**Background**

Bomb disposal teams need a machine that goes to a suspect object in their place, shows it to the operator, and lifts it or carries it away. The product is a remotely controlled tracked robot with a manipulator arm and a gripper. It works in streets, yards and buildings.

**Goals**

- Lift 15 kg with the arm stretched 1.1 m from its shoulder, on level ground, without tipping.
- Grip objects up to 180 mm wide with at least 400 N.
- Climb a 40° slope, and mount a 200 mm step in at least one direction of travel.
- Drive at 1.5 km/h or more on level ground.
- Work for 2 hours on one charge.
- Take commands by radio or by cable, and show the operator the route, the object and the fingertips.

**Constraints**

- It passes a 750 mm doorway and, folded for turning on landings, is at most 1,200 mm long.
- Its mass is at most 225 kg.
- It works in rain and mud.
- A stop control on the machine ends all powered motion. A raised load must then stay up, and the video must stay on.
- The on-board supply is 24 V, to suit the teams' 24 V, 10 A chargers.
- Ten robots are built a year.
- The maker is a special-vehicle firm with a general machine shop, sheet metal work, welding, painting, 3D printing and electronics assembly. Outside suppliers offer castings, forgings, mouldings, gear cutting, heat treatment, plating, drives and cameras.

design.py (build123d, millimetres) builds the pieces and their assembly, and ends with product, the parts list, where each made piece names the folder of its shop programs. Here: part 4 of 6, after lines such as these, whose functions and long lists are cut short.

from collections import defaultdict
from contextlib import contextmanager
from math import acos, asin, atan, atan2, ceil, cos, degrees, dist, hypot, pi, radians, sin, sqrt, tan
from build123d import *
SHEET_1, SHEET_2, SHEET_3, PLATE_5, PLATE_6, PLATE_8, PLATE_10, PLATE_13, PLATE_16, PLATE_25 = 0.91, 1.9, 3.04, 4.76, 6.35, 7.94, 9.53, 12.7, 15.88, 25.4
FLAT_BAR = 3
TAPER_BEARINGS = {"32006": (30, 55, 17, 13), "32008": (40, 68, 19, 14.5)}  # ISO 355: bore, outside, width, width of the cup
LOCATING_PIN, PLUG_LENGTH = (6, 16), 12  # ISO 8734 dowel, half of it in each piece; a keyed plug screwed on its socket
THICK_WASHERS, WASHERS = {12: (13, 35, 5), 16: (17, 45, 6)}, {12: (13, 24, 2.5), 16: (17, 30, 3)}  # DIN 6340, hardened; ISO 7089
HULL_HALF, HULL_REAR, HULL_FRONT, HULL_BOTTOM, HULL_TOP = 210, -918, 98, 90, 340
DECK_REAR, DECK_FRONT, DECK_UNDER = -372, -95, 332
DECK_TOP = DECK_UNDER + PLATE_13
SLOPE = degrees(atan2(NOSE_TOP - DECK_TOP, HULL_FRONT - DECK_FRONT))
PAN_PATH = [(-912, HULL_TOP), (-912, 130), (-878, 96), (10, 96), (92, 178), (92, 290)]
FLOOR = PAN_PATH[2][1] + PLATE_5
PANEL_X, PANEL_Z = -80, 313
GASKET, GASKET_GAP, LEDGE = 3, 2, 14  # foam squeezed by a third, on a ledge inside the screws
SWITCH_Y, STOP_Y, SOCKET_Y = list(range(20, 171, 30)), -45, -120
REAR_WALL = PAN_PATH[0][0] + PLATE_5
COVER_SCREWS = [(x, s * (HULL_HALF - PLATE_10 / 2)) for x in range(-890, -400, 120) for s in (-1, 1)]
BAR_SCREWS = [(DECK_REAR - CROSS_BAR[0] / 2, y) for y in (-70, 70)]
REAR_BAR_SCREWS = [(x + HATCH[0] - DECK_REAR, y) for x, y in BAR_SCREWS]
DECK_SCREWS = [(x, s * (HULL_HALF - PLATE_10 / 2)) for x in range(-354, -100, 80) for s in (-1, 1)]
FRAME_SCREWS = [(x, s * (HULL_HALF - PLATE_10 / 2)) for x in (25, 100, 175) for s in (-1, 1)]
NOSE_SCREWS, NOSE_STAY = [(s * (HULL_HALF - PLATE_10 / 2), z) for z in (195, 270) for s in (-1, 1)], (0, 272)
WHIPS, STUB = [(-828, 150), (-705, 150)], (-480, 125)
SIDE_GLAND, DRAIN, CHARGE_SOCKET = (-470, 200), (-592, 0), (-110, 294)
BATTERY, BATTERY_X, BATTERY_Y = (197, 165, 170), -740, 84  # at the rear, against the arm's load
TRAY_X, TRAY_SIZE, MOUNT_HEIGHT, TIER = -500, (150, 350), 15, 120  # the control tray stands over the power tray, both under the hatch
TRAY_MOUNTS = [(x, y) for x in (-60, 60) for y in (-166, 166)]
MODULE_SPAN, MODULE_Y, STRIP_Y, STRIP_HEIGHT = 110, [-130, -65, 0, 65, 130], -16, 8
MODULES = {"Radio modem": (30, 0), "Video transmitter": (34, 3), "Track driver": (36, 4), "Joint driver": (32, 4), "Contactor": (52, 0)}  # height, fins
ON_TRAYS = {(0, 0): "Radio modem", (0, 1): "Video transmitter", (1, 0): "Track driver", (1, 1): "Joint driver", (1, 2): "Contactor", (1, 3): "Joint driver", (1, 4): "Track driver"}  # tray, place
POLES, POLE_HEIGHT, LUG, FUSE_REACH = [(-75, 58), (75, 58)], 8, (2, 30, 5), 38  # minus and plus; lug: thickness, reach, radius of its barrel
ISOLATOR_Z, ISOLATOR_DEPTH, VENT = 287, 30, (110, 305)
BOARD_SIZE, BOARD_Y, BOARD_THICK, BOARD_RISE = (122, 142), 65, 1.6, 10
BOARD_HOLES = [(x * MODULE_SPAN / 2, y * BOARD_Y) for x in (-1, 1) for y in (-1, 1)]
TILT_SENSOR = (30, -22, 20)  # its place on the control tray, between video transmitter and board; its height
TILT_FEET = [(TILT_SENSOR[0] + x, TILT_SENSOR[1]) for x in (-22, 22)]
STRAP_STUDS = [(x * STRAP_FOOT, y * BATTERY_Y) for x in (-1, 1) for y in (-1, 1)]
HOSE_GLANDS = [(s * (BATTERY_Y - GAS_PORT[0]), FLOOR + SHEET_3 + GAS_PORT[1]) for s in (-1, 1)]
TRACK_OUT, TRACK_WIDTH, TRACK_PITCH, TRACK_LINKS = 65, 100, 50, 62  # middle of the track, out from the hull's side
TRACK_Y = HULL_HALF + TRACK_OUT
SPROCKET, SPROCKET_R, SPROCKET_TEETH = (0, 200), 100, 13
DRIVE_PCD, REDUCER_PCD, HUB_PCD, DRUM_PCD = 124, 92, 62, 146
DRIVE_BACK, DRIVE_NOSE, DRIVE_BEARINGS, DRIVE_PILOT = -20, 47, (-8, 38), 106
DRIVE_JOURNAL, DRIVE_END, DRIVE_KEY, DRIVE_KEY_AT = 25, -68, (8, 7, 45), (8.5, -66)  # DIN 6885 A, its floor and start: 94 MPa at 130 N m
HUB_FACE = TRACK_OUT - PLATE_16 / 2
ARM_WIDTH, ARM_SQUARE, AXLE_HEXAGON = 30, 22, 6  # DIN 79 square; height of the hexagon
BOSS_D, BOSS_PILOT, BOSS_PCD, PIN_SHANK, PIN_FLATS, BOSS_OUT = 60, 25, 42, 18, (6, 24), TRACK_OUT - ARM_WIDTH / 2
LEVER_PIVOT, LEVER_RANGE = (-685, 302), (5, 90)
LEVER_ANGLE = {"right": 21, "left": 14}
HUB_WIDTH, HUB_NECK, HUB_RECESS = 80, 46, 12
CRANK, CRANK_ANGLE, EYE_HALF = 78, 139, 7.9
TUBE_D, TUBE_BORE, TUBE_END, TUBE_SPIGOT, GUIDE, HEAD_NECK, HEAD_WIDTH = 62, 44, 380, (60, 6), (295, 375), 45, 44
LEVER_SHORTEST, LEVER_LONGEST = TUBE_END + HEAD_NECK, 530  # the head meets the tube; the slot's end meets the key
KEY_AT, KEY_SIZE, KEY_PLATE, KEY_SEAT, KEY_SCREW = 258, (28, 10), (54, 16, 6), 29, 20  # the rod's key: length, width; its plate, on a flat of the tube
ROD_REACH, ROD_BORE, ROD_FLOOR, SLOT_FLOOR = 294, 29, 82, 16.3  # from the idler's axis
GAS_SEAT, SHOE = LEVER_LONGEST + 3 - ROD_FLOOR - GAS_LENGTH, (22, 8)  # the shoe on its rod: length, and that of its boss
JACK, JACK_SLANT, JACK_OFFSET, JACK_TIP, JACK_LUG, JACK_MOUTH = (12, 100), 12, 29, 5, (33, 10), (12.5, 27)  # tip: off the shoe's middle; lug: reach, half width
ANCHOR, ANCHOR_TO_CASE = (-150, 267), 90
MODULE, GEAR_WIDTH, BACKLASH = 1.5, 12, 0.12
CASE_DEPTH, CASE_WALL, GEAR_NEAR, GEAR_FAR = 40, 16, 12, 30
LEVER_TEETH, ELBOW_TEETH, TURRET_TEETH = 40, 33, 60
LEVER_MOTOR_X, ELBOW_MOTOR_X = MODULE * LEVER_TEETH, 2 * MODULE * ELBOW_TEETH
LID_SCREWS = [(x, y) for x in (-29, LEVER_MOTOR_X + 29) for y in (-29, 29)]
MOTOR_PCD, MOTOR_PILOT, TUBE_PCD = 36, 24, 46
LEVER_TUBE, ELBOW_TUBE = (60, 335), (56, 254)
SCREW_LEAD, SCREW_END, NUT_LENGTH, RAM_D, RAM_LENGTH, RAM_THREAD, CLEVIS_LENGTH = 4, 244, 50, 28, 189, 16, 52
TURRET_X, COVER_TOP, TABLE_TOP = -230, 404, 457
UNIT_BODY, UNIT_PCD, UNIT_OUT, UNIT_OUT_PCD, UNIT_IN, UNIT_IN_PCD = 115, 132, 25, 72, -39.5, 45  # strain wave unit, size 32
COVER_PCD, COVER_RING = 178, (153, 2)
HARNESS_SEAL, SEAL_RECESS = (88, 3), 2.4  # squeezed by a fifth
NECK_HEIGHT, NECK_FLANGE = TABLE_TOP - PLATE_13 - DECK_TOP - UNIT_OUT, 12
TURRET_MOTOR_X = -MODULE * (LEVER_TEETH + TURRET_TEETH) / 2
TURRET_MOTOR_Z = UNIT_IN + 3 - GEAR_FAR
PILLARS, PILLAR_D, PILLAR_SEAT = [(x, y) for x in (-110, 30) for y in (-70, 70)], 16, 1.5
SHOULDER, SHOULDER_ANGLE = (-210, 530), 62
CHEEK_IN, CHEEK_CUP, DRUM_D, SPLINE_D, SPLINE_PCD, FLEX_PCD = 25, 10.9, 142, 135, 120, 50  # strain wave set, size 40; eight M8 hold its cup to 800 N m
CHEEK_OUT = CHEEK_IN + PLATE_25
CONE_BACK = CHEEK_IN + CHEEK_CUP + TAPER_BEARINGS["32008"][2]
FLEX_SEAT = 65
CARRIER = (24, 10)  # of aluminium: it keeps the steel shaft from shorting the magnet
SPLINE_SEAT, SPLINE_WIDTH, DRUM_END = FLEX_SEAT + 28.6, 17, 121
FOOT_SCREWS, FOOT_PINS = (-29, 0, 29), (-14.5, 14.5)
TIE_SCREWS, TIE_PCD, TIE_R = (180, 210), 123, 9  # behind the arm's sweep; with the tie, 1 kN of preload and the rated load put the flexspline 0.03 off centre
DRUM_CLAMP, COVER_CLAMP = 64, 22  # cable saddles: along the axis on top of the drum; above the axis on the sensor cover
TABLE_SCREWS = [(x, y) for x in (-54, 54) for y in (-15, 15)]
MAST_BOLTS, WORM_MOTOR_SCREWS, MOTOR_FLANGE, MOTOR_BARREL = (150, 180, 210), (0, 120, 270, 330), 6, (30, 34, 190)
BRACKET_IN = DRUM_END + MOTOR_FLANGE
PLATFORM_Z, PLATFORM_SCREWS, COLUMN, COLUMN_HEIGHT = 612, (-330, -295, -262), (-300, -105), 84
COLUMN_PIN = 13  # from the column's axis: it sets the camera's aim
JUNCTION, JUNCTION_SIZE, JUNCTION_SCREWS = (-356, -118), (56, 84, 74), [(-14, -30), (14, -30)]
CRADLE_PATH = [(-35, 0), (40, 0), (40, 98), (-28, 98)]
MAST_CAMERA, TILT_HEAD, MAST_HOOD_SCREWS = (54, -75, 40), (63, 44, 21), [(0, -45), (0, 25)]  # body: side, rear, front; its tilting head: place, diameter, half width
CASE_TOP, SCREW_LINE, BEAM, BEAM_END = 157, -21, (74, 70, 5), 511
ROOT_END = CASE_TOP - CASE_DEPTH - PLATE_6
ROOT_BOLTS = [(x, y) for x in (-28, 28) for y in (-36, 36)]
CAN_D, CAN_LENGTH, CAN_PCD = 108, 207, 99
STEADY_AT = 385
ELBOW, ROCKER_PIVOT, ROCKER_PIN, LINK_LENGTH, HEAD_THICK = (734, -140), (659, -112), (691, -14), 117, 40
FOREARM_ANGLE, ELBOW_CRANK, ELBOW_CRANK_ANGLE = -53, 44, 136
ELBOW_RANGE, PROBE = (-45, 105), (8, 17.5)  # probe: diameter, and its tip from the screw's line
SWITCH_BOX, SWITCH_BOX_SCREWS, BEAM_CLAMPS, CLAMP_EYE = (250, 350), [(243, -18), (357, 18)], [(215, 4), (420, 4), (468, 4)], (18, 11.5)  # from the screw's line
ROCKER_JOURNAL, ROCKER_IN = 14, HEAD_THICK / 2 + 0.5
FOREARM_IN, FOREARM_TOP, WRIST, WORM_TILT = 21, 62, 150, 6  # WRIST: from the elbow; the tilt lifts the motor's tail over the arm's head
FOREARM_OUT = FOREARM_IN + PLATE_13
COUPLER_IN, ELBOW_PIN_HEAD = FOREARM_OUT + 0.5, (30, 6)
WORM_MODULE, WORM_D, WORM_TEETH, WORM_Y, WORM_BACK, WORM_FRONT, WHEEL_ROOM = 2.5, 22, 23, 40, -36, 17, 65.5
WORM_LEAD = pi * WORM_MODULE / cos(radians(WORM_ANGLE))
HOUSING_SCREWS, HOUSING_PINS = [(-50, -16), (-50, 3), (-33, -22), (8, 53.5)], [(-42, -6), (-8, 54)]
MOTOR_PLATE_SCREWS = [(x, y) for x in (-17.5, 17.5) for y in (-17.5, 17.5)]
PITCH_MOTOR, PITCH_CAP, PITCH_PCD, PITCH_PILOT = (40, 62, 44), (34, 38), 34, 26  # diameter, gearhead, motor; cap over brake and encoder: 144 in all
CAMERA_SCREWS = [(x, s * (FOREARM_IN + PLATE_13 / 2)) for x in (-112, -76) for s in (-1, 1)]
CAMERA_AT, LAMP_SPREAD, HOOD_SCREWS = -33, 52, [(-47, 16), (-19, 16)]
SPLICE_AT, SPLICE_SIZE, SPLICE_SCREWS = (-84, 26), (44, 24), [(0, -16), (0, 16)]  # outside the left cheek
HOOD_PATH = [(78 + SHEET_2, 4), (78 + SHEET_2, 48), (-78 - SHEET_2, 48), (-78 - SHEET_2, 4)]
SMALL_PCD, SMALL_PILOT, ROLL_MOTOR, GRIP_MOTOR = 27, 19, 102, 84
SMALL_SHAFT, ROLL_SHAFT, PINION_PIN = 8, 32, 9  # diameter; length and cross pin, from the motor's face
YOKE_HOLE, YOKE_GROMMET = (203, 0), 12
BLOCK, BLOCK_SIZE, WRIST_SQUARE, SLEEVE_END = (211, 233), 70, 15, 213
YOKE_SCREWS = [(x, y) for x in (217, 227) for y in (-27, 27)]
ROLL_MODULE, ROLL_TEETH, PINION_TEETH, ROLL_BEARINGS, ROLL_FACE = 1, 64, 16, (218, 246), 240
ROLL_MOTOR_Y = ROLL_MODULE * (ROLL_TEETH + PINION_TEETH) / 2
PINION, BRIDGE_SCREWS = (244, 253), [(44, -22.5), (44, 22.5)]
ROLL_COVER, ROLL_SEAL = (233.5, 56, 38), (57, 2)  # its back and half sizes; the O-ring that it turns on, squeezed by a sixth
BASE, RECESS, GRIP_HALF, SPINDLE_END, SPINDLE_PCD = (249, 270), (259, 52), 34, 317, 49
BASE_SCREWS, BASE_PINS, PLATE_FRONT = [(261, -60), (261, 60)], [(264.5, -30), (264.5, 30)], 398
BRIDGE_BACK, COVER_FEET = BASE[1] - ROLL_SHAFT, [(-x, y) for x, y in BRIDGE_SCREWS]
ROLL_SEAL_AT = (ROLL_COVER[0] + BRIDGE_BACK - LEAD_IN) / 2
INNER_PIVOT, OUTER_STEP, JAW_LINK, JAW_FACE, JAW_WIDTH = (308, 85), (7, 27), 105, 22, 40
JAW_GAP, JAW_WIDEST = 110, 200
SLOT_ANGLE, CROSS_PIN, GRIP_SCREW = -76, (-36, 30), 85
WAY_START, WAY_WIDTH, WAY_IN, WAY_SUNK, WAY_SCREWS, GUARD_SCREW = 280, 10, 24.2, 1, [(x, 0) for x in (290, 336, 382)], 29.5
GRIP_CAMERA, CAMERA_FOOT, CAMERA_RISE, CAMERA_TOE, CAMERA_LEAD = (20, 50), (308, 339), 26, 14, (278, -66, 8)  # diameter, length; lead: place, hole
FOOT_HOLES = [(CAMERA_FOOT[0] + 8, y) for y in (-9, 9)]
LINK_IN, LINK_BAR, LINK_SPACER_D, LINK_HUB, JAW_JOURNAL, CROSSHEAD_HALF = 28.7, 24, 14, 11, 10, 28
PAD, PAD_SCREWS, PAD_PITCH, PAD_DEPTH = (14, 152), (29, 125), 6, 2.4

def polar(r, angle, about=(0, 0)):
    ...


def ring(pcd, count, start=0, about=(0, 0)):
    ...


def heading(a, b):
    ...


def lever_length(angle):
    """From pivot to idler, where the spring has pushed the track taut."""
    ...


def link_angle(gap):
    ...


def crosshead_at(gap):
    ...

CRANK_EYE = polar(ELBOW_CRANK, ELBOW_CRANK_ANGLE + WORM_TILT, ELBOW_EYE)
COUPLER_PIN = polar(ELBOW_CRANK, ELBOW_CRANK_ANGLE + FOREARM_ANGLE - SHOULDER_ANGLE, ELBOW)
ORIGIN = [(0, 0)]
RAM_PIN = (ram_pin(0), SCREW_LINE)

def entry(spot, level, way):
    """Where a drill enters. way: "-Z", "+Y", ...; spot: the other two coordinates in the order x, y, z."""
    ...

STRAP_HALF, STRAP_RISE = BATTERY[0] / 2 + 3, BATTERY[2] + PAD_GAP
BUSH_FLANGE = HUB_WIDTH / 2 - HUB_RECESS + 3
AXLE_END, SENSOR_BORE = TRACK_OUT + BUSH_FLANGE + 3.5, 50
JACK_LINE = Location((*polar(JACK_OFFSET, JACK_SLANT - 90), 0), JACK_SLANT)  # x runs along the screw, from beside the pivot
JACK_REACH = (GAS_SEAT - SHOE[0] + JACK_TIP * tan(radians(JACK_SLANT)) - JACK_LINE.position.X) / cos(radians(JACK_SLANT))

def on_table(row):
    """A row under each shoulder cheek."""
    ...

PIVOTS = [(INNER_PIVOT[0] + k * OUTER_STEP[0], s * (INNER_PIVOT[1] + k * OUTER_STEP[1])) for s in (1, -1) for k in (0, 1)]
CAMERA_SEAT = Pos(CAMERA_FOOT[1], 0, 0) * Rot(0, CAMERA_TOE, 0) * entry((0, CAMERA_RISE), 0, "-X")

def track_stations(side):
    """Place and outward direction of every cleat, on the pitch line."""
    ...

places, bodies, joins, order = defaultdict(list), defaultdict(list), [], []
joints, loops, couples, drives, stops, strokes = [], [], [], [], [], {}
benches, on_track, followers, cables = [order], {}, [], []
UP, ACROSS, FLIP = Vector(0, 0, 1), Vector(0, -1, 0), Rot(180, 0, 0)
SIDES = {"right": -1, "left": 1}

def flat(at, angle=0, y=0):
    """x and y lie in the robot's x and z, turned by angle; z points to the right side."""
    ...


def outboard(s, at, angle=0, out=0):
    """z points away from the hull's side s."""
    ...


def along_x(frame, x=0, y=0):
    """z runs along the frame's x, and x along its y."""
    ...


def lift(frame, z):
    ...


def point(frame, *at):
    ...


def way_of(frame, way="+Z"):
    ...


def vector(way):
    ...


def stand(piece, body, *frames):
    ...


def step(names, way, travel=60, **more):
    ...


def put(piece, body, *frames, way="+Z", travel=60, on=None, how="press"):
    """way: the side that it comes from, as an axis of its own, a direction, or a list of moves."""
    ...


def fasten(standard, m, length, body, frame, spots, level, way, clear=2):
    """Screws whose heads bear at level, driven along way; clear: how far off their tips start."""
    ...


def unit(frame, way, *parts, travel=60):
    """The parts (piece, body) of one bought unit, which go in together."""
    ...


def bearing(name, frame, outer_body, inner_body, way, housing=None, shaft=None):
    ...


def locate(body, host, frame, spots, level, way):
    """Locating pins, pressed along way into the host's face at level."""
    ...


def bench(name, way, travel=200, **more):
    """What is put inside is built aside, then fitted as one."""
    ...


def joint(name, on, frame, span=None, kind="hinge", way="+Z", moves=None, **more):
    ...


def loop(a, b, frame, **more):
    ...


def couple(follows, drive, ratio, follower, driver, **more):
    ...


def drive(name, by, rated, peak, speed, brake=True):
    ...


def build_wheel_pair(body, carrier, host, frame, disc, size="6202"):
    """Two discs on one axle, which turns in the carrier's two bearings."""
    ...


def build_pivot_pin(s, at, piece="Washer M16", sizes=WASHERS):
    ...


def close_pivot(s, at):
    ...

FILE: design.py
def build_final_drive(side, s):
    body, (inner, outer), width = f"{side} sprocket", DRIVE_BEARINGS, TAPER_BEARINGS["32006"][2]
    fixed, turning = outboard(s, SPROCKET), outboard(s, SPROCKET, track_stations(side)[0][1])
    with bench(f"{side} final drive", Vector(0, s, 0), 260):
        housing = put("Drive housing", "hull", fixed)
        bearing("32006", lift(fixed, outer - width), "hull", body, "+Z", housing)
        put("Shaft seal 35x55x7", "hull", lift(fixed, DRIVE_NOSE - 7.5), on=housing)
        put("Drive shaft", body, turning, travel=100)
        bearing("32006", lift(fixed, inner + width) * FLIP, "hull", body, "+Z", housing)
        put("Slotted nut M30", body, lift(turning, inner) * FLIP)
        put("Key 8x7x45", body, turning * Pos(DRIVE_KEY_AT[0], 0, DRIVE_KEY_AT[1]), way="+X", travel=10)
        back = lift(fixed, DRIVE_BACK)
        motor = stand("Track reducer", "hull", back) + stand("Track reducer output", body, lift(turning, DRIVE_BACK)) + stand("Track motor", "hull", back) + stand("Track brake", "hull", back)
        step(motor, Vector(0, -s, 0))
        fasten("ISO4762", 6, 20, "hull", fixed, ring(REDUCER_PCD, 6, 30), DRIVE_BACK - 8, "+Z")
    fasten("ISO10642", 8, 20, "hull", fixed, ring(DRIVE_PCD, 6), 10, "-Z")
    put("Inner drum", body, lift(turning, HUB_FACE) * FLIP, way="-Z")
    disc = put("Sprocket disc", body, lift(turning, TRACK_OUT))
    fasten("ISO4762", 8, 25, body, turning, ring(HUB_PCD, 6), HUB_FACE + PLATE_16, "-Z")
    put("Hub cap", body, lift(turning, HUB_FACE + PLATE_16))
    put("Outer drum", body, lift(turning, HUB_FACE + PLATE_16))
    fasten("ISO4762", 8, 65, body, turning, ring(DRUM_PCD, 6, 30), TRACK_OUT + TRACK_WIDTH / 2 - 9, "-Z")
    joint(f"{side} track", "hull", flat(SPROCKET, 0, s * TRACK_Y), way="-Z", moves=body)
    drive(f"{side} track", motor, 75, 130, 288)
    return disc


def fit_gear(piece, body, frame):
    gear = put(piece, body, frame)
    put("Gear washer", body, lift(frame, GEAR_FAR))
    fasten("ISO10642", 5, 16, body, frame, ORIGIN, GEAR_FAR + 4, "-Z")
    return gear


def build_screw_drive(name, body, frame, case, tube, pin, motor_piece, motor_x, gear_piece, motor_turn):
    """Motor, gears, lead screw and ram on a gear case; pin: from the case's top face to the clevis pin."""
    rotor, spindle, ram = f"{name} rotor", f"{name} screw", f"{name} ram"
    motor_at, shoulder = frame * Pos(motor_x, 0, 0) * FLIP, lift(frame, pin - CLEVIS_LENGTH - RAM_LENGTH)
    bearing("3202", lift(frame, -GEAR_NEAR), body, spindle, "+Z", case)
    lead = stand("Lead screw", spindle, frame * FLIP) + stand("Lead nut", ram, shoulder)
    step(lead, way_of(frame))
    plunger = put("Ram", ram, shoulder, travel=150, on=lead[1], how="glue")  # both threads of the ram have strong thread locker
    if motor_piece == "Elbow motor":
        put("Magnet ring", ram, shoulder, travel=220, on=plunger, how="glue")
    housing = put(tube[0], body, frame, travel=450)
    fasten("ISO4762", 5, 20, body, frame, ring(TUBE_PCD, 4, 45), 5.5 - CASE_WALL, "+Z")
    put("Bush 28x34x25", body, lift(frame, tube[1] - 30), travel=170, on=housing)
    put("Wiper 28x36x5", body, lift(frame, tube[1] - 5), travel=150, on=housing)
    put("Clevis", ram, lift(frame, pin - CLEVIS_LENGTH), on=plunger, how="glue")
    motor = stand(motor_piece, body, motor_at) + stand(f"{motor_piece} shaft", rotor, motor_at * Rot(0, 0, motor_turn))
    step(motor, way_of(frame))
    fasten("ISO4762", 4, 16, body, frame, ring(MOTOR_PCD, 4, 45, (motor_x, 0)), 6 - CASE_WALL, "+Z")
    gears = put(gear_piece, spindle, frame * FLIP), fit_gear(gear_piece, rotor, motor_at * Rot(0, 0, motor_turn))
    put("Slotted nut M12", spindle, lift(frame * FLIP, GEAR_FAR), travel=20)
    joint(ram, body, lift(frame, pin), kind="slide", span=strokes[ram])
    joint(spindle, body, frame)
    joint(rotor, body, frame * Pos(motor_x, 0, 0))
    couple(spindle, ram, -360 / SCREW_LEAD, *lead, unit=True)
    return motor, gears

def crank_pin(angle):
    return polar(CRANK, 180 - angle + CRANK_ANGLE, LEVER_PIVOT)


def build_lever(side, s, sprocket):
    angle, out, lever, rod, actuator = LEVER_ANGLE[side], Vector(0, s, 0), f"{side} lever", f"{side} rod", f"{side} actuator"
    length, axle_at, frame = lever_length(angle), outboard(s, LEVER_PIVOT), flat(LEVER_PIVOT, 180 - angle, s * TRACK_Y)
    axial, end = frame * Plane((0, 0, 0), x_dir=(0, 0, -1), z_dir=(1, 0, 0)).location, frame * Pos(length, 0, 0)
    reach, eye = dist(ANCHOR, crank_pin(angle)), flat(ANCHOR, heading(ANCHOR, crank_pin(angle)), s * TRACK_Y)
    case_at, pin_at = along_x(eye, ANCHOR_TO_CASE), outboard(s, crank_pin(angle), 0, TRACK_OUT)
    strokes[f"{actuator} ram"] = (dist(ANCHOR, crank_pin(LEVER_RANGE[0])) - reach - 1, dist(ANCHOR, crank_pin(LEVER_RANGE[1])) - reach + 1)
    build_pivot_pin(s, ANCHOR, "Thick washer M16", THICK_WASHERS)  # the wide washer backs the hull's side against the actuator's pull and push
    put("Gland M12", "hull", outboard(s, SIDE_GLAND))
    with bench(actuator, out):
        case = put("Actuator case", actuator, case_at)
        motor, gears = build_screw_drive(actuator, actuator, case_at, case, ("Actuator tube", LEVER_TUBE[1]), reach - ANCHOR_TO_CASE, "Lever motor", LEVER_MOTOR_X, "Gear 40", 180 / LEVER_TEETH)
        lid = put("Actuator lid", actuator, case_at, way="-Z")
        fasten("ISO4762", 5, 20, actuator, case_at, LID_SCREWS, -CASE_DEPTH - 8, "+Z")
        put("Bush 20x24x30", actuator, lift(eye, -ARM_WIDTH / 2), on=lid)
    close_pivot(s, ANCHOR)

    axle = put("Lever axle", "hull", axle_at)
    fasten("ISO4762", 8, 35, "hull", axle_at, ring(BOSS_PCD, 4, 45), -PLATE_10 - PLATE_13, "+Z", LEDGE + 6)
    put("Angle sensor", "hull", lift(axle_at, AXLE_END - 14), on=axle, how="glue")
    with bench(lever, out, turn={"at": point(frame, 0, 0, 0), "axis": vector(-ACROSS), "angle": 40}):
        hub = put("Lever hub", lever, frame)
        put("Lever tube", lever, axial, on=hub, how="weld")  # TIG
        tube = f"Lever tube-{len(places['Lever tube'])}"
        for turn in (Location(), FLIP):
            put("Flanged bush 35x41x25", lever, lift(frame * turn, BUSH_FLANGE - 3), on=hub)
        put("Bush 12x14x15", lever, frame * Pos(*polar(CRANK, CRANK_ANGLE), -7.5), on=hub)
        jack_at = frame * JACK_LINE
        put("Jack screw", lever, jack_at * entry((0, 0), JACK_REACH - JACK[1], "+X"), travel=JACK_REACH + JACK_LUG[0] + 2)
        put("Blanking plug", lever, jack_at * entry((0, 0), -JACK_LUG[0], "+X"), travel=10, on=hub)
        with bench(f"{side} gas spring", way_of(axial), 300):
            step(stand("Gas spring tube", rod, lift(axial, length - ROD_FLOOR)) + stand("Gas spring rod", lever, lift(axial, GAS_SEAT)), way_of(axial))
            put("Spring shoe", lever, lift(axial, GAS_SEAT), way="-Z")
        put("Bush 40x46x80", lever, lift(axial, GUIDE[0]), travel=90, on=tube)
        put("Wiper 40x48x5", lever, lift(axial, GUIDE[1]), travel=20, on=tube)
        with bench(f"{side} idler", way_of(axial), 300):
            head = put("Idler head", rod, end)
            shank = put("Tension rod", rod, lift(axial, length), way="-Z", on=head)
            build_wheel_pair(f"{side} idler", rod, head, outboard(s, polar(length, 180 - angle, LEVER_PIVOT), 0, TRACK_OUT), "Idler wheel", "6004")
        key_at = axial * entry((0, KEY_AT), -KEY_SEAT, "+Y")
        key = put("Rod key", lever, key_at, travel=20)
        fasten("ISO7380", 5, 12, lever, key_at, [(0, k * KEY_SCREW) for k in (-1, 1)], KEY_PLATE[2], "-Z")
    put("Circlip 35", "hull", lift(axle_at, TRACK_OUT + BUSH_FLANGE + 0.25))
    cap_at = lift(axle_at, TRACK_OUT + HUB_WIDTH / 2)
    with bench(f"{side} lever cap", out):
        cap = put("Lever cap", lever, cap_at, on=hub)
        put("Magnet", lever, lift(cap_at, -5), way="-Z", on=cap, how="glue")
    joint(lever, "hull", frame, [a - angle for a in LEVER_RANGE], way="-Z")
    joint(rod, lever, end, (LEVER_SHORTEST - length, LEVER_LONGEST - length), "slide", "+X")
    stops.extend({"joint": rod, "at": round(at - length, 3), "between": pair} for at, pair in ((LEVER_SHORTEST, [head, tube]), (LEVER_LONGEST, [shank, key])))

    fit_clevis_pin(f"{actuator} ram", pin_at)
    joint(actuator, "hull", eye, (-6, 6))
    loop(f"{actuator} ram", lever, pin_at)
    couple(f"{actuator} rotor", f"{actuator} screw", -1, *gears[::-1])
    drive(lever, motor, 510, 600, 5)  # 9 kN on 57 mm or more; squeezing the gas spring takes up to 460
    belt = put(f"{side.capitalize()} track", "hull", flat((0, 0), 0, s * TRACK_Y), way=out)
    benches[-1][-1] = {"put": [belt], "in_place": "wound"}  # it is endless, and is laid over the wheels with the jack screw backed off
    couples.extend({"follows": name, "drive": f"{side} track", "between": [wheel, sprocket], "belt": belt} for name, wheel in on_track.items() if name.startswith(side))
    followers.append({"joint": rod, "between": [on_track[f"{side} idler"], belt], "toward": 1})  # the belt bends with the lever, and its length sets the rod's place


def fit_clevis_pin(body, frame):
    pin = put("Clevis pin", body, lift(frame, 16) * FLIP, way="-Z")
    put("Circlip 12", body, lift(frame * FLIP, 16.25), travel=10, on=pin, how="snap")


def fit_cable_clamps(body, *frames):
    put("Cable clamp", body, *frames, travel=20)
    for frame in frames:
        fasten("ISO7380", 4, 6, body, frame, ORIGIN, 1.5, "-Z")


def tray_frame(tray):
    """Tray 0 has the controls, tray 1 below it the power."""
    return Pos(TRAY_X, 0, FLOOR + MOUNT_HEIGHT + (TIER + PLATE_5) * (tray == 0))


def pole(s, ahead):
    """On the battery of side s; x points along the lug. The left battery is turned round, so its minus lies ahead."""
    x, y = POLES[1]
    return Location((BATTERY_X + ahead * x, s * (BATTERY_Y - y), FLOOR + SHEET_3 + BATTERY[2] + POLE_HEIGHT), 90 - 90 * ahead)


def build_batteries():
    floor, wall = Pos(BATTERY_X, 0, FLOOR + SHEET_3), [entry(spot, REAR_WALL, "+X") for spot in ((0, ISOLATOR_Z), VENT, CHARGE_SOCKET)]
    down_and_back = [Vector(70, 0, 0), 120 * UP]
    put("Isolator", "hull", wall[0], way=down_and_back)
    put("Socket nut", "hull", lift(wall[0], PLATE_5), travel=30)
    put("Vent", "hull", lift(wall[1], PLATE_5), travel=20)
    put("Switch nut", "hull", wall[1] * FLIP, travel=20)
    put("Charge socket", "hull", wall[2], way=down_and_back)
    put("Socket nut", "hull", lift(wall[2], PLATE_5), travel=20)
    put("Socket cap", "hull", lift(wall[2], 13), travel=20)
    put("Battery tray", "hull", floor * Location((0, 0, -SHEET_3), 90), travel=260)
    for side, s in SIDES.items():
        y, z = HOSE_GLANDS[s > 0]
        with bench(f"{side} battery", UP, 260):
            battery = put("Battery", "hull", floor * Location((0, s * BATTERY_Y, 0), 90 + 90 * s))
            put("Port plug", "hull", entry((y, z), BATTERY_X + BATTERY[0] / 2, "-X"), travel=10, on=battery)
        put("Gland M12", "hull", entry((y, z), PAN_PATH[0][0], "+X"), travel=20)
        put("Vent hose", "hull", Pos(PAN_PATH[0][0], y, z), way="-X", travel=110, on=battery)
        with bench(f"{side} battery strap", UP, 260):
            strap = put("Battery strap", "hull", floor * Pos(0, s * BATTERY_Y, 0))
            put("Battery pad", "hull", floor * Pos(0, s * BATTERY_Y, STRAP_RISE), way="-Z", on=strap, how="glue")
    put("Lock nut M6", "hull", *(floor * Pos(x, y, FLAT_BAR) for x, y in STRAP_STUDS), travel=20)
    put("Terminal fuse", "hull", pole(-1, 1))
    put("Cable lug", "hull", pole(1, 1), pole(-1, -1), pole(1, -1))
    for s, ahead in ((-1, 1), (1, 1), (-1, -1), (1, -1)):
        fasten("ISO4762", 6, 10, "hull", pole(s, ahead), ORIGIN, LUG[0], "-Z")
        put("Pole cap", "hull", lift(pole(s, ahead), LUG[0]), travel=10, on=f"Cap screw M6x10-{len(places['Cap screw M6x10'])}")


def build_electrics():
    put("Rubber mount", "hull", *(tray_frame(1) * Pos(x, y, -MOUNT_HEIGHT) for x, y in TRAY_MOUNTS))
    for tray in (1, 0):
        frame = tray_frame(tray)
        with bench(("control tray", "power tray")[tray], UP, 260):
            put("Electronics tray", "hull", frame)
            for (where, k), piece in ON_TRAYS.items():
                if where == tray:
                    put(piece, "hull", frame * Pos(0, MODULE_Y[k], PLATE_5))
                    fasten("ISO4762", 4, 8, "hull", frame, [(x * MODULE_SPAN / 2, MODULE_Y[k]) for x in (-1, 1)], PLATE_5 + 3, "-Z")
            if tray == 0:
                put("Tilt sensor", "hull", frame * Pos(*TILT_SENSOR[:2], PLATE_5))
                fasten("ISO4762", 4, 8, "hull", frame, TILT_FEET, PLATE_5 + 3, "-Z")
                board = frame * Pos(0, BOARD_Y, PLATE_5 + BOARD_RISE)
                put("Board spacer", "hull", *(board * Pos(x, y, -BOARD_RISE) for x, y in BOARD_HOLES))
                put("Control board", "hull", board)
                fasten("ISO4762", 4, 8, "hull", board, BOARD_HOLES, BOARD_THICK, "-Z")
        if tray == 1:
            put("Tray post", "hull", *(frame * Pos(x, y, PLATE_5) for x, y in TRAY_MOUNTS))
    fasten("ISO4762", 5, 12, "hull", tray_frame(0), TRAY_MOUNTS, PLATE_5, "-Z")
    back = [entry((y, PANEL_Z), PANEL_X - SHEET_3, "-X") for y in (*SWITCH_Y, SOCKET_Y, STOP_Y)]
    put("Toggle switch", "hull", *back[:-2], way="-Z", travel=60)
    put("Switch guard", "hull", Pos(PANEL_X, 0, PANEL_Z), way="+X", travel=30)
    put("Switch nut", "hull", *(lift(at, SHEET_3 + SHEET_2) for at in back[:-2]), travel=30)
    put("Tether socket", "hull", back[-2], way="-Z", travel=45)
    put("Socket nut", "hull", lift(back[-2], SHEET_3), travel=20)
    put("Stop button", "hull", lift(back[-1], SHEET_3), travel=35)
    put("Button nut", "hull", back[-1] * FLIP, travel=30)


def close_hull():
    slope, nose, cover = Location((DECK_FRONT, 0, DECK_TOP), (0, -SLOPE, 0)), entry((0, 0), HULL_FRONT, "-X"), Pos(0, 0, HULL_TOP)
    put("Front plate", "hull", nose)
    fasten("ISO10642", 4, 16, "hull", nose, NOSE_SCREWS, PLATE_6, "-Z")
    fasten("ISO10642", 4, 20, "hull", nose, [NOSE_STAY], PLATE_6, "-Z")
    put("Panel frame", "hull", slope, travel=30)
    fasten("ISO7380", 4, 20, "hull", slope, FRAME_SCREWS, PLATE_10, "-Z")
    put("Hatch gasket", "hull", Pos(0, 0, HULL_TOP - GASKET_GAP), travel=20, on="Hatch ledge-1", how="glue")
    with bench("rear cover", UP, 20):
        put("Rear cover", "hull", cover)
        put("Whip aerial", "hull", *(cover * Pos(x, y, SHEET_3) for x, y in WHIPS))
        put("Video aerial", "hull", cover * Pos(*STUB, SHEET_3))
        put("Switch nut", "hull", *(cover * Pos(x, y, 0) * FLIP for x, y in (*WHIPS, STUB)))
    fasten("ISO7380", 4, 10, "hull", cover, COVER_SCREWS + BAR_SCREWS + REAR_BAR_SCREWS, SHEET_3, "-Z")


DECK = Pos(TURRET_X, 0, DECK_TOP)
AXIS = flat(SHOULDER)
UPPER = flat(SHOULDER, SHOULDER_ANGLE)
SHOULDER_CLAMPS = AXIS * entry((0, DRUM_CLAMP), DRUM_D / 2, "-Y") * Rot(0, 0, 180), AXIS * Rot(0, 180, 0) * Pos(0, COVER_CLAMP, CONE_BACK + 20)
FOREARM = UPPER * Location((*ELBOW, 0), FOREARM_ANGLE - SHOULDER_ANGLE)
WORM_LINE = FOREARM * Location((WRIST, 0, 0), -WORM_TILT)
FOREARM_DECK = WORM_LINE * Plane((0, FOREARM_TOP, 0), x_dir=(0, 0, 1), z_dir=(0, 1, 0)).location
SPLICE = WORM_LINE * Pos(*SPLICE_AT, -FOREARM_OUT) * Rot(0, 180, 0)
LEFT_PLATE = lift(FOREARM * FLIP, GRIP_HALF + PLATE_5)
CRADLE = Location((*COLUMN, PLATFORM_Z + PLATE_10 + COLUMN_HEIGHT), 90)


def build_turret():
    plate_at, ring_at = lift(DECK, TURRET_MOTOR_Z), lift(DECK, UNIT_IN)
    motor_at = plate_at * Pos(TURRET_MOTOR_X, 0, 0)
    rotor_at = motor_at * Rot(0, 0, 180 / LEVER_TEETH)
    put("Deck gasket", "hull", Pos(0, 0, DECK_UNDER - GASKET_GAP), travel=20, on="Deck ledge-1", how="glue")
    with bench("turret drive", UP, 240):
        put("Deck", "hull", DECK)
        reducer = unit(DECK, "+Z", ("Turret reducer", "hull"), ("Turret reducer output", "turret"), ("Turret reducer input", "turret input"))
        fasten("ISO4762", 5, 20, "hull", DECK, ring(UNIT_PCD, 12, 15), 11, "-Z")
        wheel = put("Turret gear", "turret input", ring_at, way="-Z")
        fasten("ISO4762", 4, 14, "turret input", ring_at, ring(UNIT_IN_PCD, 6), 3 - GEAR_WIDTH, "+Z")
        put("Pillar", "hull", *(plate_at * Pos(x, y, PLATE_6 - PILLAR_SEAT) for x, y in PILLARS), way="-Z")
        with bench("turret motor", -UP, 120):
            put("Motor plate", "hull", plate_at)
            tube = put("Cable tube", "hull", plate_at)
            put("Circlip 35", "hull", lift(plate_at, -1.75), way="-Z", travel=10, on=tube, how="snap")
            motor = stand("Turret motor", "hull", motor_at) + stand("Turret motor shaft", "turret rotor", rotor_at)
            step(motor, -UP)
            fasten("ISO4762", 4, 12, "hull", motor_at, ring(MOTOR_PCD, 4, 45), PLATE_6, "-Z")
            pinion = fit_gear("Gear 40", "turret rotor", rotor_at)
        fasten("ISO4762", 6, 60, "hull", plate_at, PILLARS, 1, "+Z")
        put("O-ring 153x2", "hull", lift(DECK, 0.375 * COVER_RING[1]))
        cover = put("Turret cover", "hull", DECK)
        fasten("ISO4762", 6, 14, "hull", DECK, ring(COVER_PCD, 8), 8, "-Z")
        put("Shaft seal 100x120x12", "hull", lift(DECK, COVER_TOP - DECK_TOP - 12), on=cover)
        put("Turret neck", "turret", lift(DECK, UNIT_OUT))
        fasten("ISO4762", 5, 30, "turret", DECK, ring(UNIT_OUT_PCD, 12, 15), UNIT_OUT + 23, "-Z")
    fasten("ISO4762", 5, 25, "hull", Location(), DECK_SCREWS, DECK_TOP, "-Z")
    joint("turret", "hull", DECK, (-170, 170))
    joint("turret input", "hull", DECK)
    joint("turret rotor", "hull", motor_at)
    couple("turret input", "turret", -160, reducer[2], reducer[1], unit=True)
    couple("turret rotor", "turret input", -TURRET_TEETH / LEVER_TEETH, pinion, wheel)
    drive("turret", motor, 150, 280, 15)

    table_at = Pos(TURRET_X, 0, TABLE_TOP - PLATE_13)
    put("Harness seal", "turret", lift(table_at, -SEAL_RECESS))
    with bench("fork", UP, 60):
        locate("turret", put("Turret table", "turret", table_at), table_at, on_table(FOOT_PINS), PLATE_13, "-Z")
        for frame in (AXIS, AXIS * Rot(0, 180, 0)):
            cheek = put("Shoulder cheek", "turret", frame, way=UP)
            put("Shaft seal 40x62x7", "turret", lift(frame, CHEEK_IN + 7) * FLIP, travel=10, on=cheek)
            bearing("32008", lift(frame, CHEEK_IN + CHEEK_CUP), "turret", "upper arm", "+Z", cheek)
        fasten("ISO10642", 8, 25, "turret", table_at, on_table(FOOT_SCREWS), 0, "+Z")
    fasten("ISO10642", 8, 35, "turret", table_at, TABLE_SCREWS, PLATE_13, "-Z")
    for x, y in TABLE_SCREWS:
        put("Lock nut M8", "turret", table_at * Pos(x, y, -NECK_FLANGE) * FLIP, way=[-12 * UP, Vector(x, y, 0)])
    put("Fork tie", "turret", AXIS, way="-X")
    for s, way in ((1, "-Z"), (-1, "+Z")):
        fasten("ISO4762", 8, 35, "turret", AXIS, [polar(TIE_PCD / 2, a) for a in TIE_SCREWS], s * (CHEEK_OUT - 9), way)


def build_upper_arm():
    arm, case_at = "upper arm", along_x(UPPER, CASE_TOP, SCREW_LINE)
    can_at, beam_at = case_at * Pos(ELBOW_MOTOR_X, 0, 0), UPPER * Pos(0, SCREW_LINE, 0)
    strokes["elbow ram"] = (-106, 31)
    with bench(arm, way_of(UPPER, "+X"), 150):
        case = put("Elbow case", arm, case_at)
        beam = put("Arm beam", arm, beam_at, way="+X", on=case, how="weld")  # TIG
        head = put("Arm head", arm, UPPER, way="-Y", on=beam, how="weld")
        motor, gears = build_screw_drive("elbow", arm, case_at, case, ("Elbow tube", ELBOW_TUBE[1]), RAM_PIN[0] - CASE_TOP, "Elbow motor", ELBOW_MOTOR_X, "Gear 33", 0)
        for level, way, length in ((1, "-Y", 10), (-1, "+Y", 10), (1, "-Z", 12), (-1, "+Z", 8)):
            fasten("ISO4026", 5, length, arm, beam_at, [(STEADY_AT, 0)], level * (ELBOW_TUBE[0] / 2 + length), way)
        put("Nut M5", arm, beam_at * Pos(STEADY_AT, 0, BEAM[1] / 2), travel=10)  # locks the longest of the four screws
        idler_at = case_at * Pos(ELBOW_MOTOR_X / 2, 0, 0) * FLIP
        put("Dowel 12x35", arm, lift(idler_at, CASE_WALL - 12), on=case)
        idler = put("Idler gear", "elbow idler", idler_at)
        put("Elbow lid", arm, lift(case_at, -CASE_DEPTH - PLATE_6), way="-Z")
        put("Motor can", arm, can_at, travel=230)
        fasten("ISO4762", 4, 55, arm, can_at, ring(CAN_PCD, 4, 45), -CASE_DEPTH - PLATE_6, "+Z")
        put("Can cap", arm, lift(can_at, CAN_LENGTH))
        fasten("ISO4762", 4, 16, arm, can_at, ring(CAN_PCD, 4, 45), CAN_LENGTH + 8, "-Z")
        put("Gland M12", arm, lift(can_at, CAN_LENGTH + 66))
        put("Limit switch box", arm, beam_at, way="-Z")
        fasten("ISO4762", 4, 12, arm, beam_at, SWITCH_BOX_SCREWS, -BEAM[1] / 2 - 6, "+Z")
        fit_cable_clamps(arm, *(beam_at * Pos(x, y, BEAM[1] / 2) for x, y in BEAM_CLAMPS))
        put("Arm root", arm, UPPER, way="-X")
        fasten("ISO4762", 8, 35, arm, case_at, ROOT_BOLTS, ROOT_END - 12 - CASE_TOP, "+Z")
        put("Bush 20x24x40", arm, UPPER * Pos(*ELBOW, -HEAD_THICK / 2), on=head)
        for turn in (Location(), FLIP):
            put("Bush 14x16x20", arm, UPPER * Pos(*ROCKER_PIVOT, 0) * turn, on=head)
    shaft = put("Shoulder shaft", arm, UPPER, travel=150)
    put("Dowel 12x90", arm, UPPER * entry((0, 0), -45, "-Y"), travel=100, on="Arm root-1")
    put("Slotted nut M40", arm, lift(UPPER * FLIP, CONE_BACK))
    carrier = put("Magnet carrier", arm, lift(UPPER * FLIP, CONE_BACK + 11 - CARRIER[1]), on=shaft)
    put("Magnet", arm, lift(UPPER * FLIP, CONE_BACK + 8), on=carrier, how="glue")
    left = AXIS * Rot(0, 180, 0)
    cover = put("Sensor cover", "turret", left)
    fasten("ISO4762", 6, 20, "turret", left, ring(SPLINE_PCD, 6, 15), CHEEK_OUT + 6, "-Z")
    put("Angle sensor", "turret", lift(left, CONE_BACK + 12), on=cover, how="glue")
    put("Reducer drum", "turret", AXIS)
    flex = put("Flexspline", arm, lift(UPPER, SPLINE_SEAT))
    fasten("ISO4762", 8, 18, arm, UPPER, ring(FLEX_PCD, 8), FLEX_SEAT + 8.5, "-Z")
    put("Circular spline", "turret", lift(AXIS, SPLINE_SEAT))
    put("Reducer cover", "turret", AXIS)
    fasten("ISO4762", 6, 80, "turret", AXIS, ring(SPLINE_PCD, 12, 15), DRUM_END - 6.5, "-Z")
    with bench("shoulder motor", ACROSS, 60):
        worm_motor = unit(lift(AXIS, DRUM_END), "+Z", ("Shoulder motor", "turret"), ("Shoulder motor shaft", "shoulder rotor"))
        wave = put("Wave generator", "shoulder rotor", lift(AXIS, SPLINE_SEAT), way="-Z")
        put("Gear washer", "shoulder rotor", lift(AXIS, SPLINE_SEAT) * FLIP)
        fasten("ISO10642", 5, 16, "shoulder rotor", AXIS, ORIGIN, SPLINE_SEAT - 4, "+Z")
    fasten("ISO4762", 6, 16, "turret", AXIS, [polar(SPLINE_PCD / 2, a) for a in WORM_MOTOR_SCREWS], BRACKET_IN, "-Z")
    put("Mast bracket", "turret", lift(AXIS, BRACKET_IN))
    fasten("ISO4762", 6, 25, "turret", AXIS, [polar(SPLINE_PCD / 2, a) for a in MAST_BOLTS], BRACKET_IN + PLATE_10, "-Z")
    fit_cable_clamps("turret", SHOULDER_CLAMPS[0])
    fit_cable_clamps("turret", SHOULDER_CLAMPS[1])
    joint("shoulder", "turret", AXIS, (-25 - SHOULDER_ANGLE, 125 - SHOULDER_ANGLE), moves=arm)
    joint("shoulder rotor", "turret", lift(AXIS, SPLINE_SEAT))
    joint("elbow idler", arm, idler_at, way="-Z")
    couple("shoulder rotor", "shoulder", -160, wave, flex, unit=True)
    couple("elbow idler", "elbow screw", -1, idler, gears[0])
    couple("elbow rotor", "elbow idler", -1, gears[1], idler)
    drive("shoulder", worm_motor, 382, 500, 8)
    drive("elbow", motor, 150, 260, 10)


def build_mast():
    deck_at = Pos(0, 0, PLATFORM_Z)
    top = lift(CRADLE, CRADLE_PATH[-1][1]) * Pos(0, -5, 0) * Rot(0, 0, 180)
    put("Mast platform", "turret", deck_at)
    fasten("ISO10642", 5, 20, "turret", deck_at, [(x, -BRACKET_IN - PLATE_10 / 2) for x in PLATFORM_SCREWS], PLATE_10, "-Z")
    put("Junction box", "turret", deck_at * Pos(*JUNCTION, PLATE_10))
    fasten("ISO4762", 4, 16, "turret", deck_at * Pos(*JUNCTION, 0), JUNCTION_SCREWS, 0, "+Z")
    with bench("mast head", UP, 60):
        column = put("Mast column", "turret", lift(CRADLE, -COLUMN_HEIGHT))
        for level, way in ((-COLUMN_HEIGHT, "+Z"), (0, "-Z")):
            locate("turret", column, CRADLE, [(COLUMN_PIN, 0)], level, way)
        put("Camera cradle", "turret", CRADLE)
        fasten("ISO4762", 8, 16, "turret", CRADLE, ORIGIN, SHEET_3, "-Z")
        camera = unit(top, "+Z", ("Mast camera", "turret"), ("Mast camera head", "camera tilt"))
        fasten("ISO4762", 4, 10, "turret", top, [(0, -25), (0, 25)], -SHEET_3, "+Z")
        put("Floodlight", "turret", CRADLE * Pos(0, -52, SHEET_3) * Rot(0, 0, 180), way="+Y", travel=100)
        fasten("ISO4762", 4, 10, "turret", CRADLE, [(0, -35), (0, -58)], 0, "+Z")
        put("Mast hood", "turret", top * Rot(0, 0, 180) * Pos(0, 0, MAST_CAMERA[0]))
        fasten("ISO7380", 4, 8, "turret", top, MAST_HOOD_SCREWS, MAST_CAMERA[0] + SHEET_2, "-Z")
    fasten("ISO4762", 8, 25, "turret", deck_at, [COLUMN], 0, "+Z")
    joint("camera tilt", "turret", top * Pos(0, TILT_HEAD[0], MAST_CAMERA[0] / 2), (-55, 20), way="+X")  # it then sees the hull's nose, and the ground beyond it
    drive("camera tilt", camera, 0.2, 0.3, 60, brake=False)  # its worm locks itself

def build_gripper():
    """The wrist block with the gripper turning in it."""
    axial, (rear, front) = along_x(FOREARM), ROLL_BEARINGS
    gap, turn = crosshead_at(JAW_GAP), link_angle(JAW_GAP)
    with bench("hand", way_of(axial), 120):
        base = put("Gripper base", "gripper", FOREARM)
        motor_at = axial * Pos(ROLL_MOTOR_Y, 0, 0)
        rotor_at = lift(motor_at, BASE[1]) * FLIP * Rot(0, 0, 180 / PINION_TEETH)
        with bench("roll motor", way_of(axial)):
            motor = stand("Roll motor", "gripper", lift(motor_at, BASE[1]) * FLIP) + stand("Roll motor shaft", "roll rotor", rotor_at)
            step(motor, way_of(axial))
            pinion = put("Roll pinion", "roll rotor", motor_at * Rot(0, 0, -180 / PINION_TEETH), way="-Z")
            put("Spring pin 3x12", "roll rotor", rotor_at * entry((0, PINION_PIN), 6, "-X") * Rot(0, 0, 90), travel=20, on=pinion)
        fasten("ISO10642", 3, 16, "gripper", axial, ring(SMALL_PCD, 2, 90, (ROLL_MOTOR_Y, 0)), RECESS[0], "+Z")
        put("Pinion bridge", "gripper", axial, way="-Z")
        fasten("ISO4762", 5, 20, "gripper", axial, BRIDGE_SCREWS, BASE[1], "-Z")
        spindle = put("Roll spindle", "gripper", axial, way="-Z")
        fasten("ISO4762", 4, 16, "gripper", axial, ring(SPINDLE_PCD, 6, 30), BASE[1], "-Z")
        screw_drive = unit(lift(axial, SPINDLE_END - 5), "-Z", ("Grip motor", "gripper"), ("Grip screw", "grip rotor"), travel=200)
        fasten("ISO10642", 3, 10, "gripper", axial, ring(SMALL_PCD, 4), SPINDLE_END, "-Z")
        put("Slip ring", "gripper", axial, way="-Z", on=spindle, how="glue")
        with bench("roll housing", way_of(axial, "-Z")):
            gear = put("Roll gear", "wrist", axial)
            put("O-ring 57x2", "wrist", lift(axial, ROLL_SEAL_AT), way="-Z")
            put("Roll cover", "gripper", axial, way="-Z")
            put("Wrist block", "wrist", axial, way="-Z", on=gear)
            fasten("ISO4026", 5, 8, "wrist", axial, [(0, sum(BLOCK) / 2 + 5)], -BLOCK_SIZE / 2, "+X")
            bearing("6808", lift(axial, front), "wrist", "gripper", "+Z", gear, spindle)
            bearing("6808", lift(axial, rear), "wrist", "gripper", "-Z", gear, spindle)
        put("Circlip 40", "gripper", lift(axial, rear - 1.8), way="-Z")
        for length, spots in ((12, BRIDGE_SCREWS), (25, COVER_FEET)):
            fasten("ISO10642", 5, length, "gripper", axial, spots, ROLL_COVER[0], "+Z")
        cross_at = FOREARM * Pos(gap, 0, 0)
        with bench("crosshead", way_of(axial), 100):
            head = put("Crosshead", "crosshead", cross_at)
            grip_nut = put("Grip nut", "crosshead", lift(axial, gap), on=head)
            for half in (cross_at, cross_at * FLIP):
                put("Cross pin", "crosshead", *(half * Pos(CROSS_PIN[0], s * CROSS_PIN[1], CROSSHEAD_HALF) for s in (-1, 1)), on=head)
        for name, half in (("upper", FOREARM), ("lower", FOREARM * FLIP)):
            inner_at = half * Location((*INNER_PIVOT, 0), turn)
            outer_at, jaw_at = half * Pos(*OUTER_STEP, 0) * Location((*INNER_PIVOT, 0), turn), half * Pos(*polar(JAW_LINK, turn, INNER_PIVOT), 0)
            inner, outer, jaw = f"{name} inner link", f"{name} outer link", f"{name} jaw"
            with bench(jaw, way_of(half, "+Y"), 80):
                put("Jaw", jaw, jaw_at)
                pad_at = jaw_at * entry((0, 0), PLATE_8 - JAW_FACE, "+Y")
                put("Jaw pad", jaw, pad_at)
                fasten("ISO10642", 5, 20, jaw, pad_at, [(x, 0) for x in PAD_SCREWS], PLATE_8, "-Z")
                link = put("Outer link", outer, outer_at, way="+Y")
                put("Dowel 8x40", outer, outer_at * Pos(JAW_LINK, 0, -JAW_WIDTH / 2), on=link)
            pins = put("Jaw pin", inner, inner_at * Pos(JAW_LINK, 0, 0), travel=80), put("Link spacer", inner, inner_at, travel=80)
            plates = put("Inner link", inner, lift(inner_at, LINK_IN)), put("Inner link", inner, lift(inner_at, -LINK_IN - PLATE_5), way="-Z")
            joins.extend([pin, plate, "press"] for pin in pins for plate in plates)
            span = (link_angle(0) - turn - 0.5, link_angle(JAW_WIDEST) - turn + 0.5)
            joint(inner, "gripper", inner_at, span)
            joint(outer, "gripper", outer_at, span)
            joint(jaw, inner, jaw_at, (-span[1], -span[0]))
            loop(jaw, outer, jaw_at * Pos(*OUTER_STEP, 0))
            loop(inner, "crosshead", half * Pos(gap + CROSS_PIN[0], CROSS_PIN[1], 0), type="slot", along=vector(way_of(inner_at * Rot(0, 0, SLOT_ANGLE), "+X")))
        for piece, half in (("Gripper plate", FOREARM), ("Left gripper plate", FOREARM * FLIP)):
            put("Dowel 6x16", "gripper", *(half * Pos(x, y, GRIP_HALF + PLATE_5 - LOCATING_PIN[1]) for x, y in BASE_PINS), travel=15, on=base)
            with bench(piece.lower(), way_of(half)):
                put("Crosshead way", "gripper", half)
                put(piece, "gripper", lift(half, GRIP_HALF))
                fasten("ISO10642", 4, 12, "gripper", half, WAY_SCREWS, GRIP_HALF + PLATE_5, "-Z")
            fasten("ISO4762", 5, 16, "gripper", half, BASE_SCREWS, GRIP_HALF + PLATE_5, "-Z")
        for k in (0, 1):
            put("Screw guard", "gripper", FOREARM * Pos(PLATE_FRONT + k * SHEET_1, 0, 0) * Rot(90 + 180 * k, 0, 0), way="+X", travel=90)
        fasten("ISO7380", 3, 8, "gripper", FOREARM, [(0, s * GUARD_SCREW) for s in (-1, 1)], PLATE_FRONT + 2 * SHEET_1, "-X")
        put("Grommet 8", "gripper", LEFT_PLATE * Pos(*CAMERA_LEAD[:2], -PLATE_5), travel=15)
        with bench("gripper camera", way_of(LEFT_PLATE)):
            put("Camera bracket", "gripper", LEFT_PLATE)
            put("Gripper camera", "gripper", LEFT_PLATE * CAMERA_SEAT, travel=20)
            put("Switch nut", "gripper", lift(LEFT_PLATE * CAMERA_SEAT * FLIP, SHEET_2), travel=12)
        fasten("ISO7380", 4, 6, "gripper", LEFT_PLATE, FOOT_HOLES, SHEET_2, "-Z")
        put("Gripper pin", "gripper", *(FOREARM * Pos(x, y, GRIP_HALF + PLATE_5) * FLIP for x, y in PIVOTS), way="-Z", travel=90)
        put("E-clip 6", "gripper", *(FOREARM * Pos(x, y, -GRIP_HALF - PLATE_5 - 0.85) * Rot(0, 0, 180) for x, y in PIVOTS), way="-X", travel=10)
    joint("wrist roll", "wrist", lift(axial, front), (-180, 180), moves="gripper")
    joint("roll rotor", "gripper", lift(motor_at, BASE[1]))
    joint("grip", "gripper", lift(axial, gap), (crosshead_at(0) - gap, crosshead_at(JAW_WIDEST) - gap), "slide", moves="crosshead")
    joint("grip rotor", "gripper", lift(axial, SPINDLE_END))
    couple("roll rotor", "wrist roll", ROLL_TEETH / PINION_TEETH, pinion, gear)
    couple("grip rotor", "grip", -180, screw_drive[1], grip_nut, unit=True)
    drive("wrist roll", motor, 20, 28, 30)
    drive("grip", screw_drive, 2200, 2600, 6, brake=False)  # the screw locks itself; 500 N at the jaws


def build_forearm():
    body, wrist_at, worm_at, halves = "forearm", FOREARM * Pos(WRIST, 0, 0), along_x(WORM_LINE, 0, WORM_Y), (Location(), FLIP)
    with bench(body, way_of(FOREARM, "+X"), 120):
        housing = put("Worm housing", body, WORM_LINE)
        bearing("7000", lift(worm_at, WORM_FRONT), body, "worm", "-Z", housing)
        with bench("worm wheel", ACROSS, 80):
            shaft = put("Wrist shaft", "wrist", wrist_at)
            put("Key 6x6x32", "wrist", wrist_at * Pos(6.5, 0, -16), way="+X", travel=10)
            wheel = put("Worm wheel", "wrist", wrist_at)
        with bench("worm", way_of(worm_at, "-Z"), 64, lead=WORM_LEAD, at=point(worm_at, 0, 0, 0)):
            worm = put("Worm", "worm", worm_at)
            bearing("7003", lift(worm_at, WORM_BACK), body, "worm", "-Z", housing)
        plate_at = lift(worm_at, WORM_BACK - PLATE_6)
        with bench("pitch motor", way_of(worm_at, "-Z"), 40):
            put("Worm motor plate", body, plate_at)
            motor = unit(plate_at, "-Z", ("Pitch motor", body), ("Pitch motor shaft", "worm"))
            fasten("ISO10642", 4, 12, body, plate_at, ring(PITCH_PCD, 4, 45), PLATE_6, "-Z")
        fasten("ISO4762", 3, 12, body, plate_at, MOTOR_PLATE_SCREWS, 0, "+Z", 30)
        for level, way in ((FOREARM_IN, "-Z"), (-FOREARM_IN, "+Z")):
            locate(body, housing, WORM_LINE, HOUSING_PINS, level, way)
        for hand, turn in zip(("Right", "Left"), halves):
            with bench(f"{hand.lower()} forearm cheek", way_of(FOREARM * turn), 40):
                cheek = put(f"{hand} forearm cheek", body, WORM_LINE)
                bearing("6804", lift(wrist_at * turn, FOREARM_IN), body, "wrist", "-Z", cheek, shaft)
                put("Crank stud", body, lift(WORM_LINE * Pos(*CRANK_EYE, 0) * turn, FOREARM_IN), way="-Z", on=cheek)
            fasten("ISO10642", 5, 20, body, WORM_LINE, HOUSING_SCREWS, *((FOREARM_OUT, "-Z") if hand == "Right" else (-FOREARM_OUT, "+Z")))
            put("Wrist spacer", "wrist", lift(wrist_at * turn, FOREARM_IN + 7))
            put("Wrist yoke", "wrist", lift(FOREARM * turn, BLOCK_SIZE / 2))
            put("Pivot washer", "wrist", lift(wrist_at * turn, BLOCK_SIZE / 2 + PLATE_6))
            fasten("ISO10642", 8, 20, "wrist", wrist_at * turn, ORIGIN, BLOCK_SIZE / 2 + PLATE_6 + 6, "-Z")
        put("Grommet 12", "wrist", FOREARM * FLIP * Pos(*YOKE_HOLE, BLOCK_SIZE / 2), travel=15)
        build_gripper()
        for turn in halves:
            fasten("ISO4762", 5, 16, "wrist", FOREARM * turn, YOKE_SCREWS, BLOCK_SIZE / 2 + PLATE_6, "-Z")
        top = FOREARM_DECK
        with bench("arm camera", way_of(top), 40):
            put("Camera plate", body, top)
            put("Arm camera", body, top * Pos(0, CAMERA_AT, SHEET_3))
            put("Arm lamp", body, *(top * Pos(s * LAMP_SPREAD, CAMERA_AT, SHEET_3) for s in (-1, 1)))
            fasten("ISO10642", 3, 10, body, top, [(x, CAMERA_AT + y) for x in (-LAMP_SPREAD, 0, LAMP_SPREAD) for y in (-10, 10)], 0, "+Z")
            put("Camera hood", body, top)
            for level, way in ((1, "-X"), (-1, "+X")):
                fasten("ISO7380", 3, 5, body, top, HOOD_SCREWS, level * HOOD_PATH[0][0], way)
        fasten("ISO7380", 4, 10, body, top, [(z, x) for x, z in CAMERA_SCREWS], SHEET_3, "-Z")
        put("Splice box", body, SPLICE)
        fasten("ISO4762", 4, 30, body, SPLICE, SPLICE_SCREWS, SPLICE_SIZE[1], "-Z")
    put("Elbow pin", body, FOREARM, way="-Z", travel=80)
    put("Pivot washer", body, lift(FOREARM, FOREARM_OUT - ELBOW_PIN_HEAD[1]))
    fasten("ISO10642", 8, 20, body, FOREARM, ORIGIN, FOREARM_OUT, "-Z")
    joint("elbow", "upper arm", FOREARM, ELBOW_RANGE, moves=body)
    joint("wrist pitch", body, wrist_at, (-115, 45), moves="wrist")  # the camera over the wrist ends it upward
    joint("worm", body, worm_at)
    couple("worm", "wrist pitch", WORM_TEETH, worm, wheel)
    drive("wrist pitch", motor, 80, 100, 15)

    link_at = UPPER * Location((*RAM_PIN, 0), heading(RAM_PIN, ROCKER_PIN))
    rocker_at = UPPER * Location((*ROCKER_PIVOT, 0), heading(ROCKER_PIVOT, ROCKER_PIN))
    coupler_at = UPPER * Location((*ROCKER_PIN, 0), heading(ROCKER_PIN, COUPLER_PIN))
    crank_at = UPPER * Pos(*COUPLER_PIN, 0)
    with bench("link", way_of(UPPER, "+Y"), 60):
        link = put("Elbow link", "link", link_at)
        put("Bush 12x14x15", "link", lift(link_at, -7.5), on=link)
        for turn in halves:
            put("Bush 14x16x20", "link", coupler_at * turn, on=link)
    fit_clevis_pin("elbow ram", link_at)
    pins = put("Rocker axle", "rocker", rocker_at, travel=80), put("Rocker pin", "rocker", coupler_at, travel=90)
    for hand, turn, z in zip(("right", "left"), halves, (COUPLER_IN, -COUPLER_IN - PLATE_8)):
        rocker = put("Rocker", "rocker", lift(rocker_at * turn, ROCKER_IN))
        joins.extend([pin, rocker, "press"] for pin in pins)
        with bench(f"{hand} coupler", way_of(UPPER * turn), 30):
            coupler = put("Coupler", f"{hand} coupler", lift(coupler_at, z))
            put("Bush 12x14x8", f"{hand} coupler", *(lift(at, z) for at in (coupler_at, crank_at)), on=coupler)
        for at, owner in ((coupler_at, "rocker"), (crank_at, body)):
            put("Circlip 12", owner, lift(at * turn, COUPLER_IN + PLATE_8 + 0.25), travel=10)
        joint(f"{hand} coupler", "rocker", coupler_at, (-60, 60))
        loop(f"{hand} coupler", body, crank_at)
    joint("rocker", "upper arm", rocker_at, (-30, 85))
    joint("link", "elbow ram", link_at, (-30, 15))
    loop("link", "rocker", coupler_at)


def cable(d, *corners, finish="black rubber", sweep=5):
    """corners: (body, point); each is rounded, beginning up to sweep diameters before it."""
    owners, points = zip(*((body, Vector(p)) for body, p in corners))
    legs = [b - a for a, b in zip(points, points[1:])]
    room = [leg.length * (0.95 if k in (0, len(legs) - 1) else 0.49) for k, leg in enumerate(legs)]
    through = [(owners[0], points[0], legs[0])]
    for k in range(1, len(legs)):
        back = min(room[k - 1], room[k], sweep * d)
        through += [(owners[k], points[k] - legs[k - 1].normalized() * back, legs[k - 1]), (owners[k], points[k] + legs[k].normalized() * back, legs[k])]
    through.append((owners[-1], points[-1], legs[-1]))
    kept = [stop for stop, after in zip(through, through[1:]) if (after[1] - stop[1]).length > 2 * d or stop is through[0]] + through[-1:]
    cables.append({"d": d, "finish": finish, "through": [[body, [round(v, 2) for v in at], vector(way.normalized())] for body, at, way in kept]})


def on(body, frame, *points):
    return [(body, point(frame, *p)) for p in points]


def strip(tray, place, x):
    """A terminal on top of a module."""
    return point(tray_frame(tray), x, MODULE_Y[place] + STRIP_Y, PLATE_5 + MODULES[ON_TRAYS[tray, place]][0] + STRIP_HEIGHT)
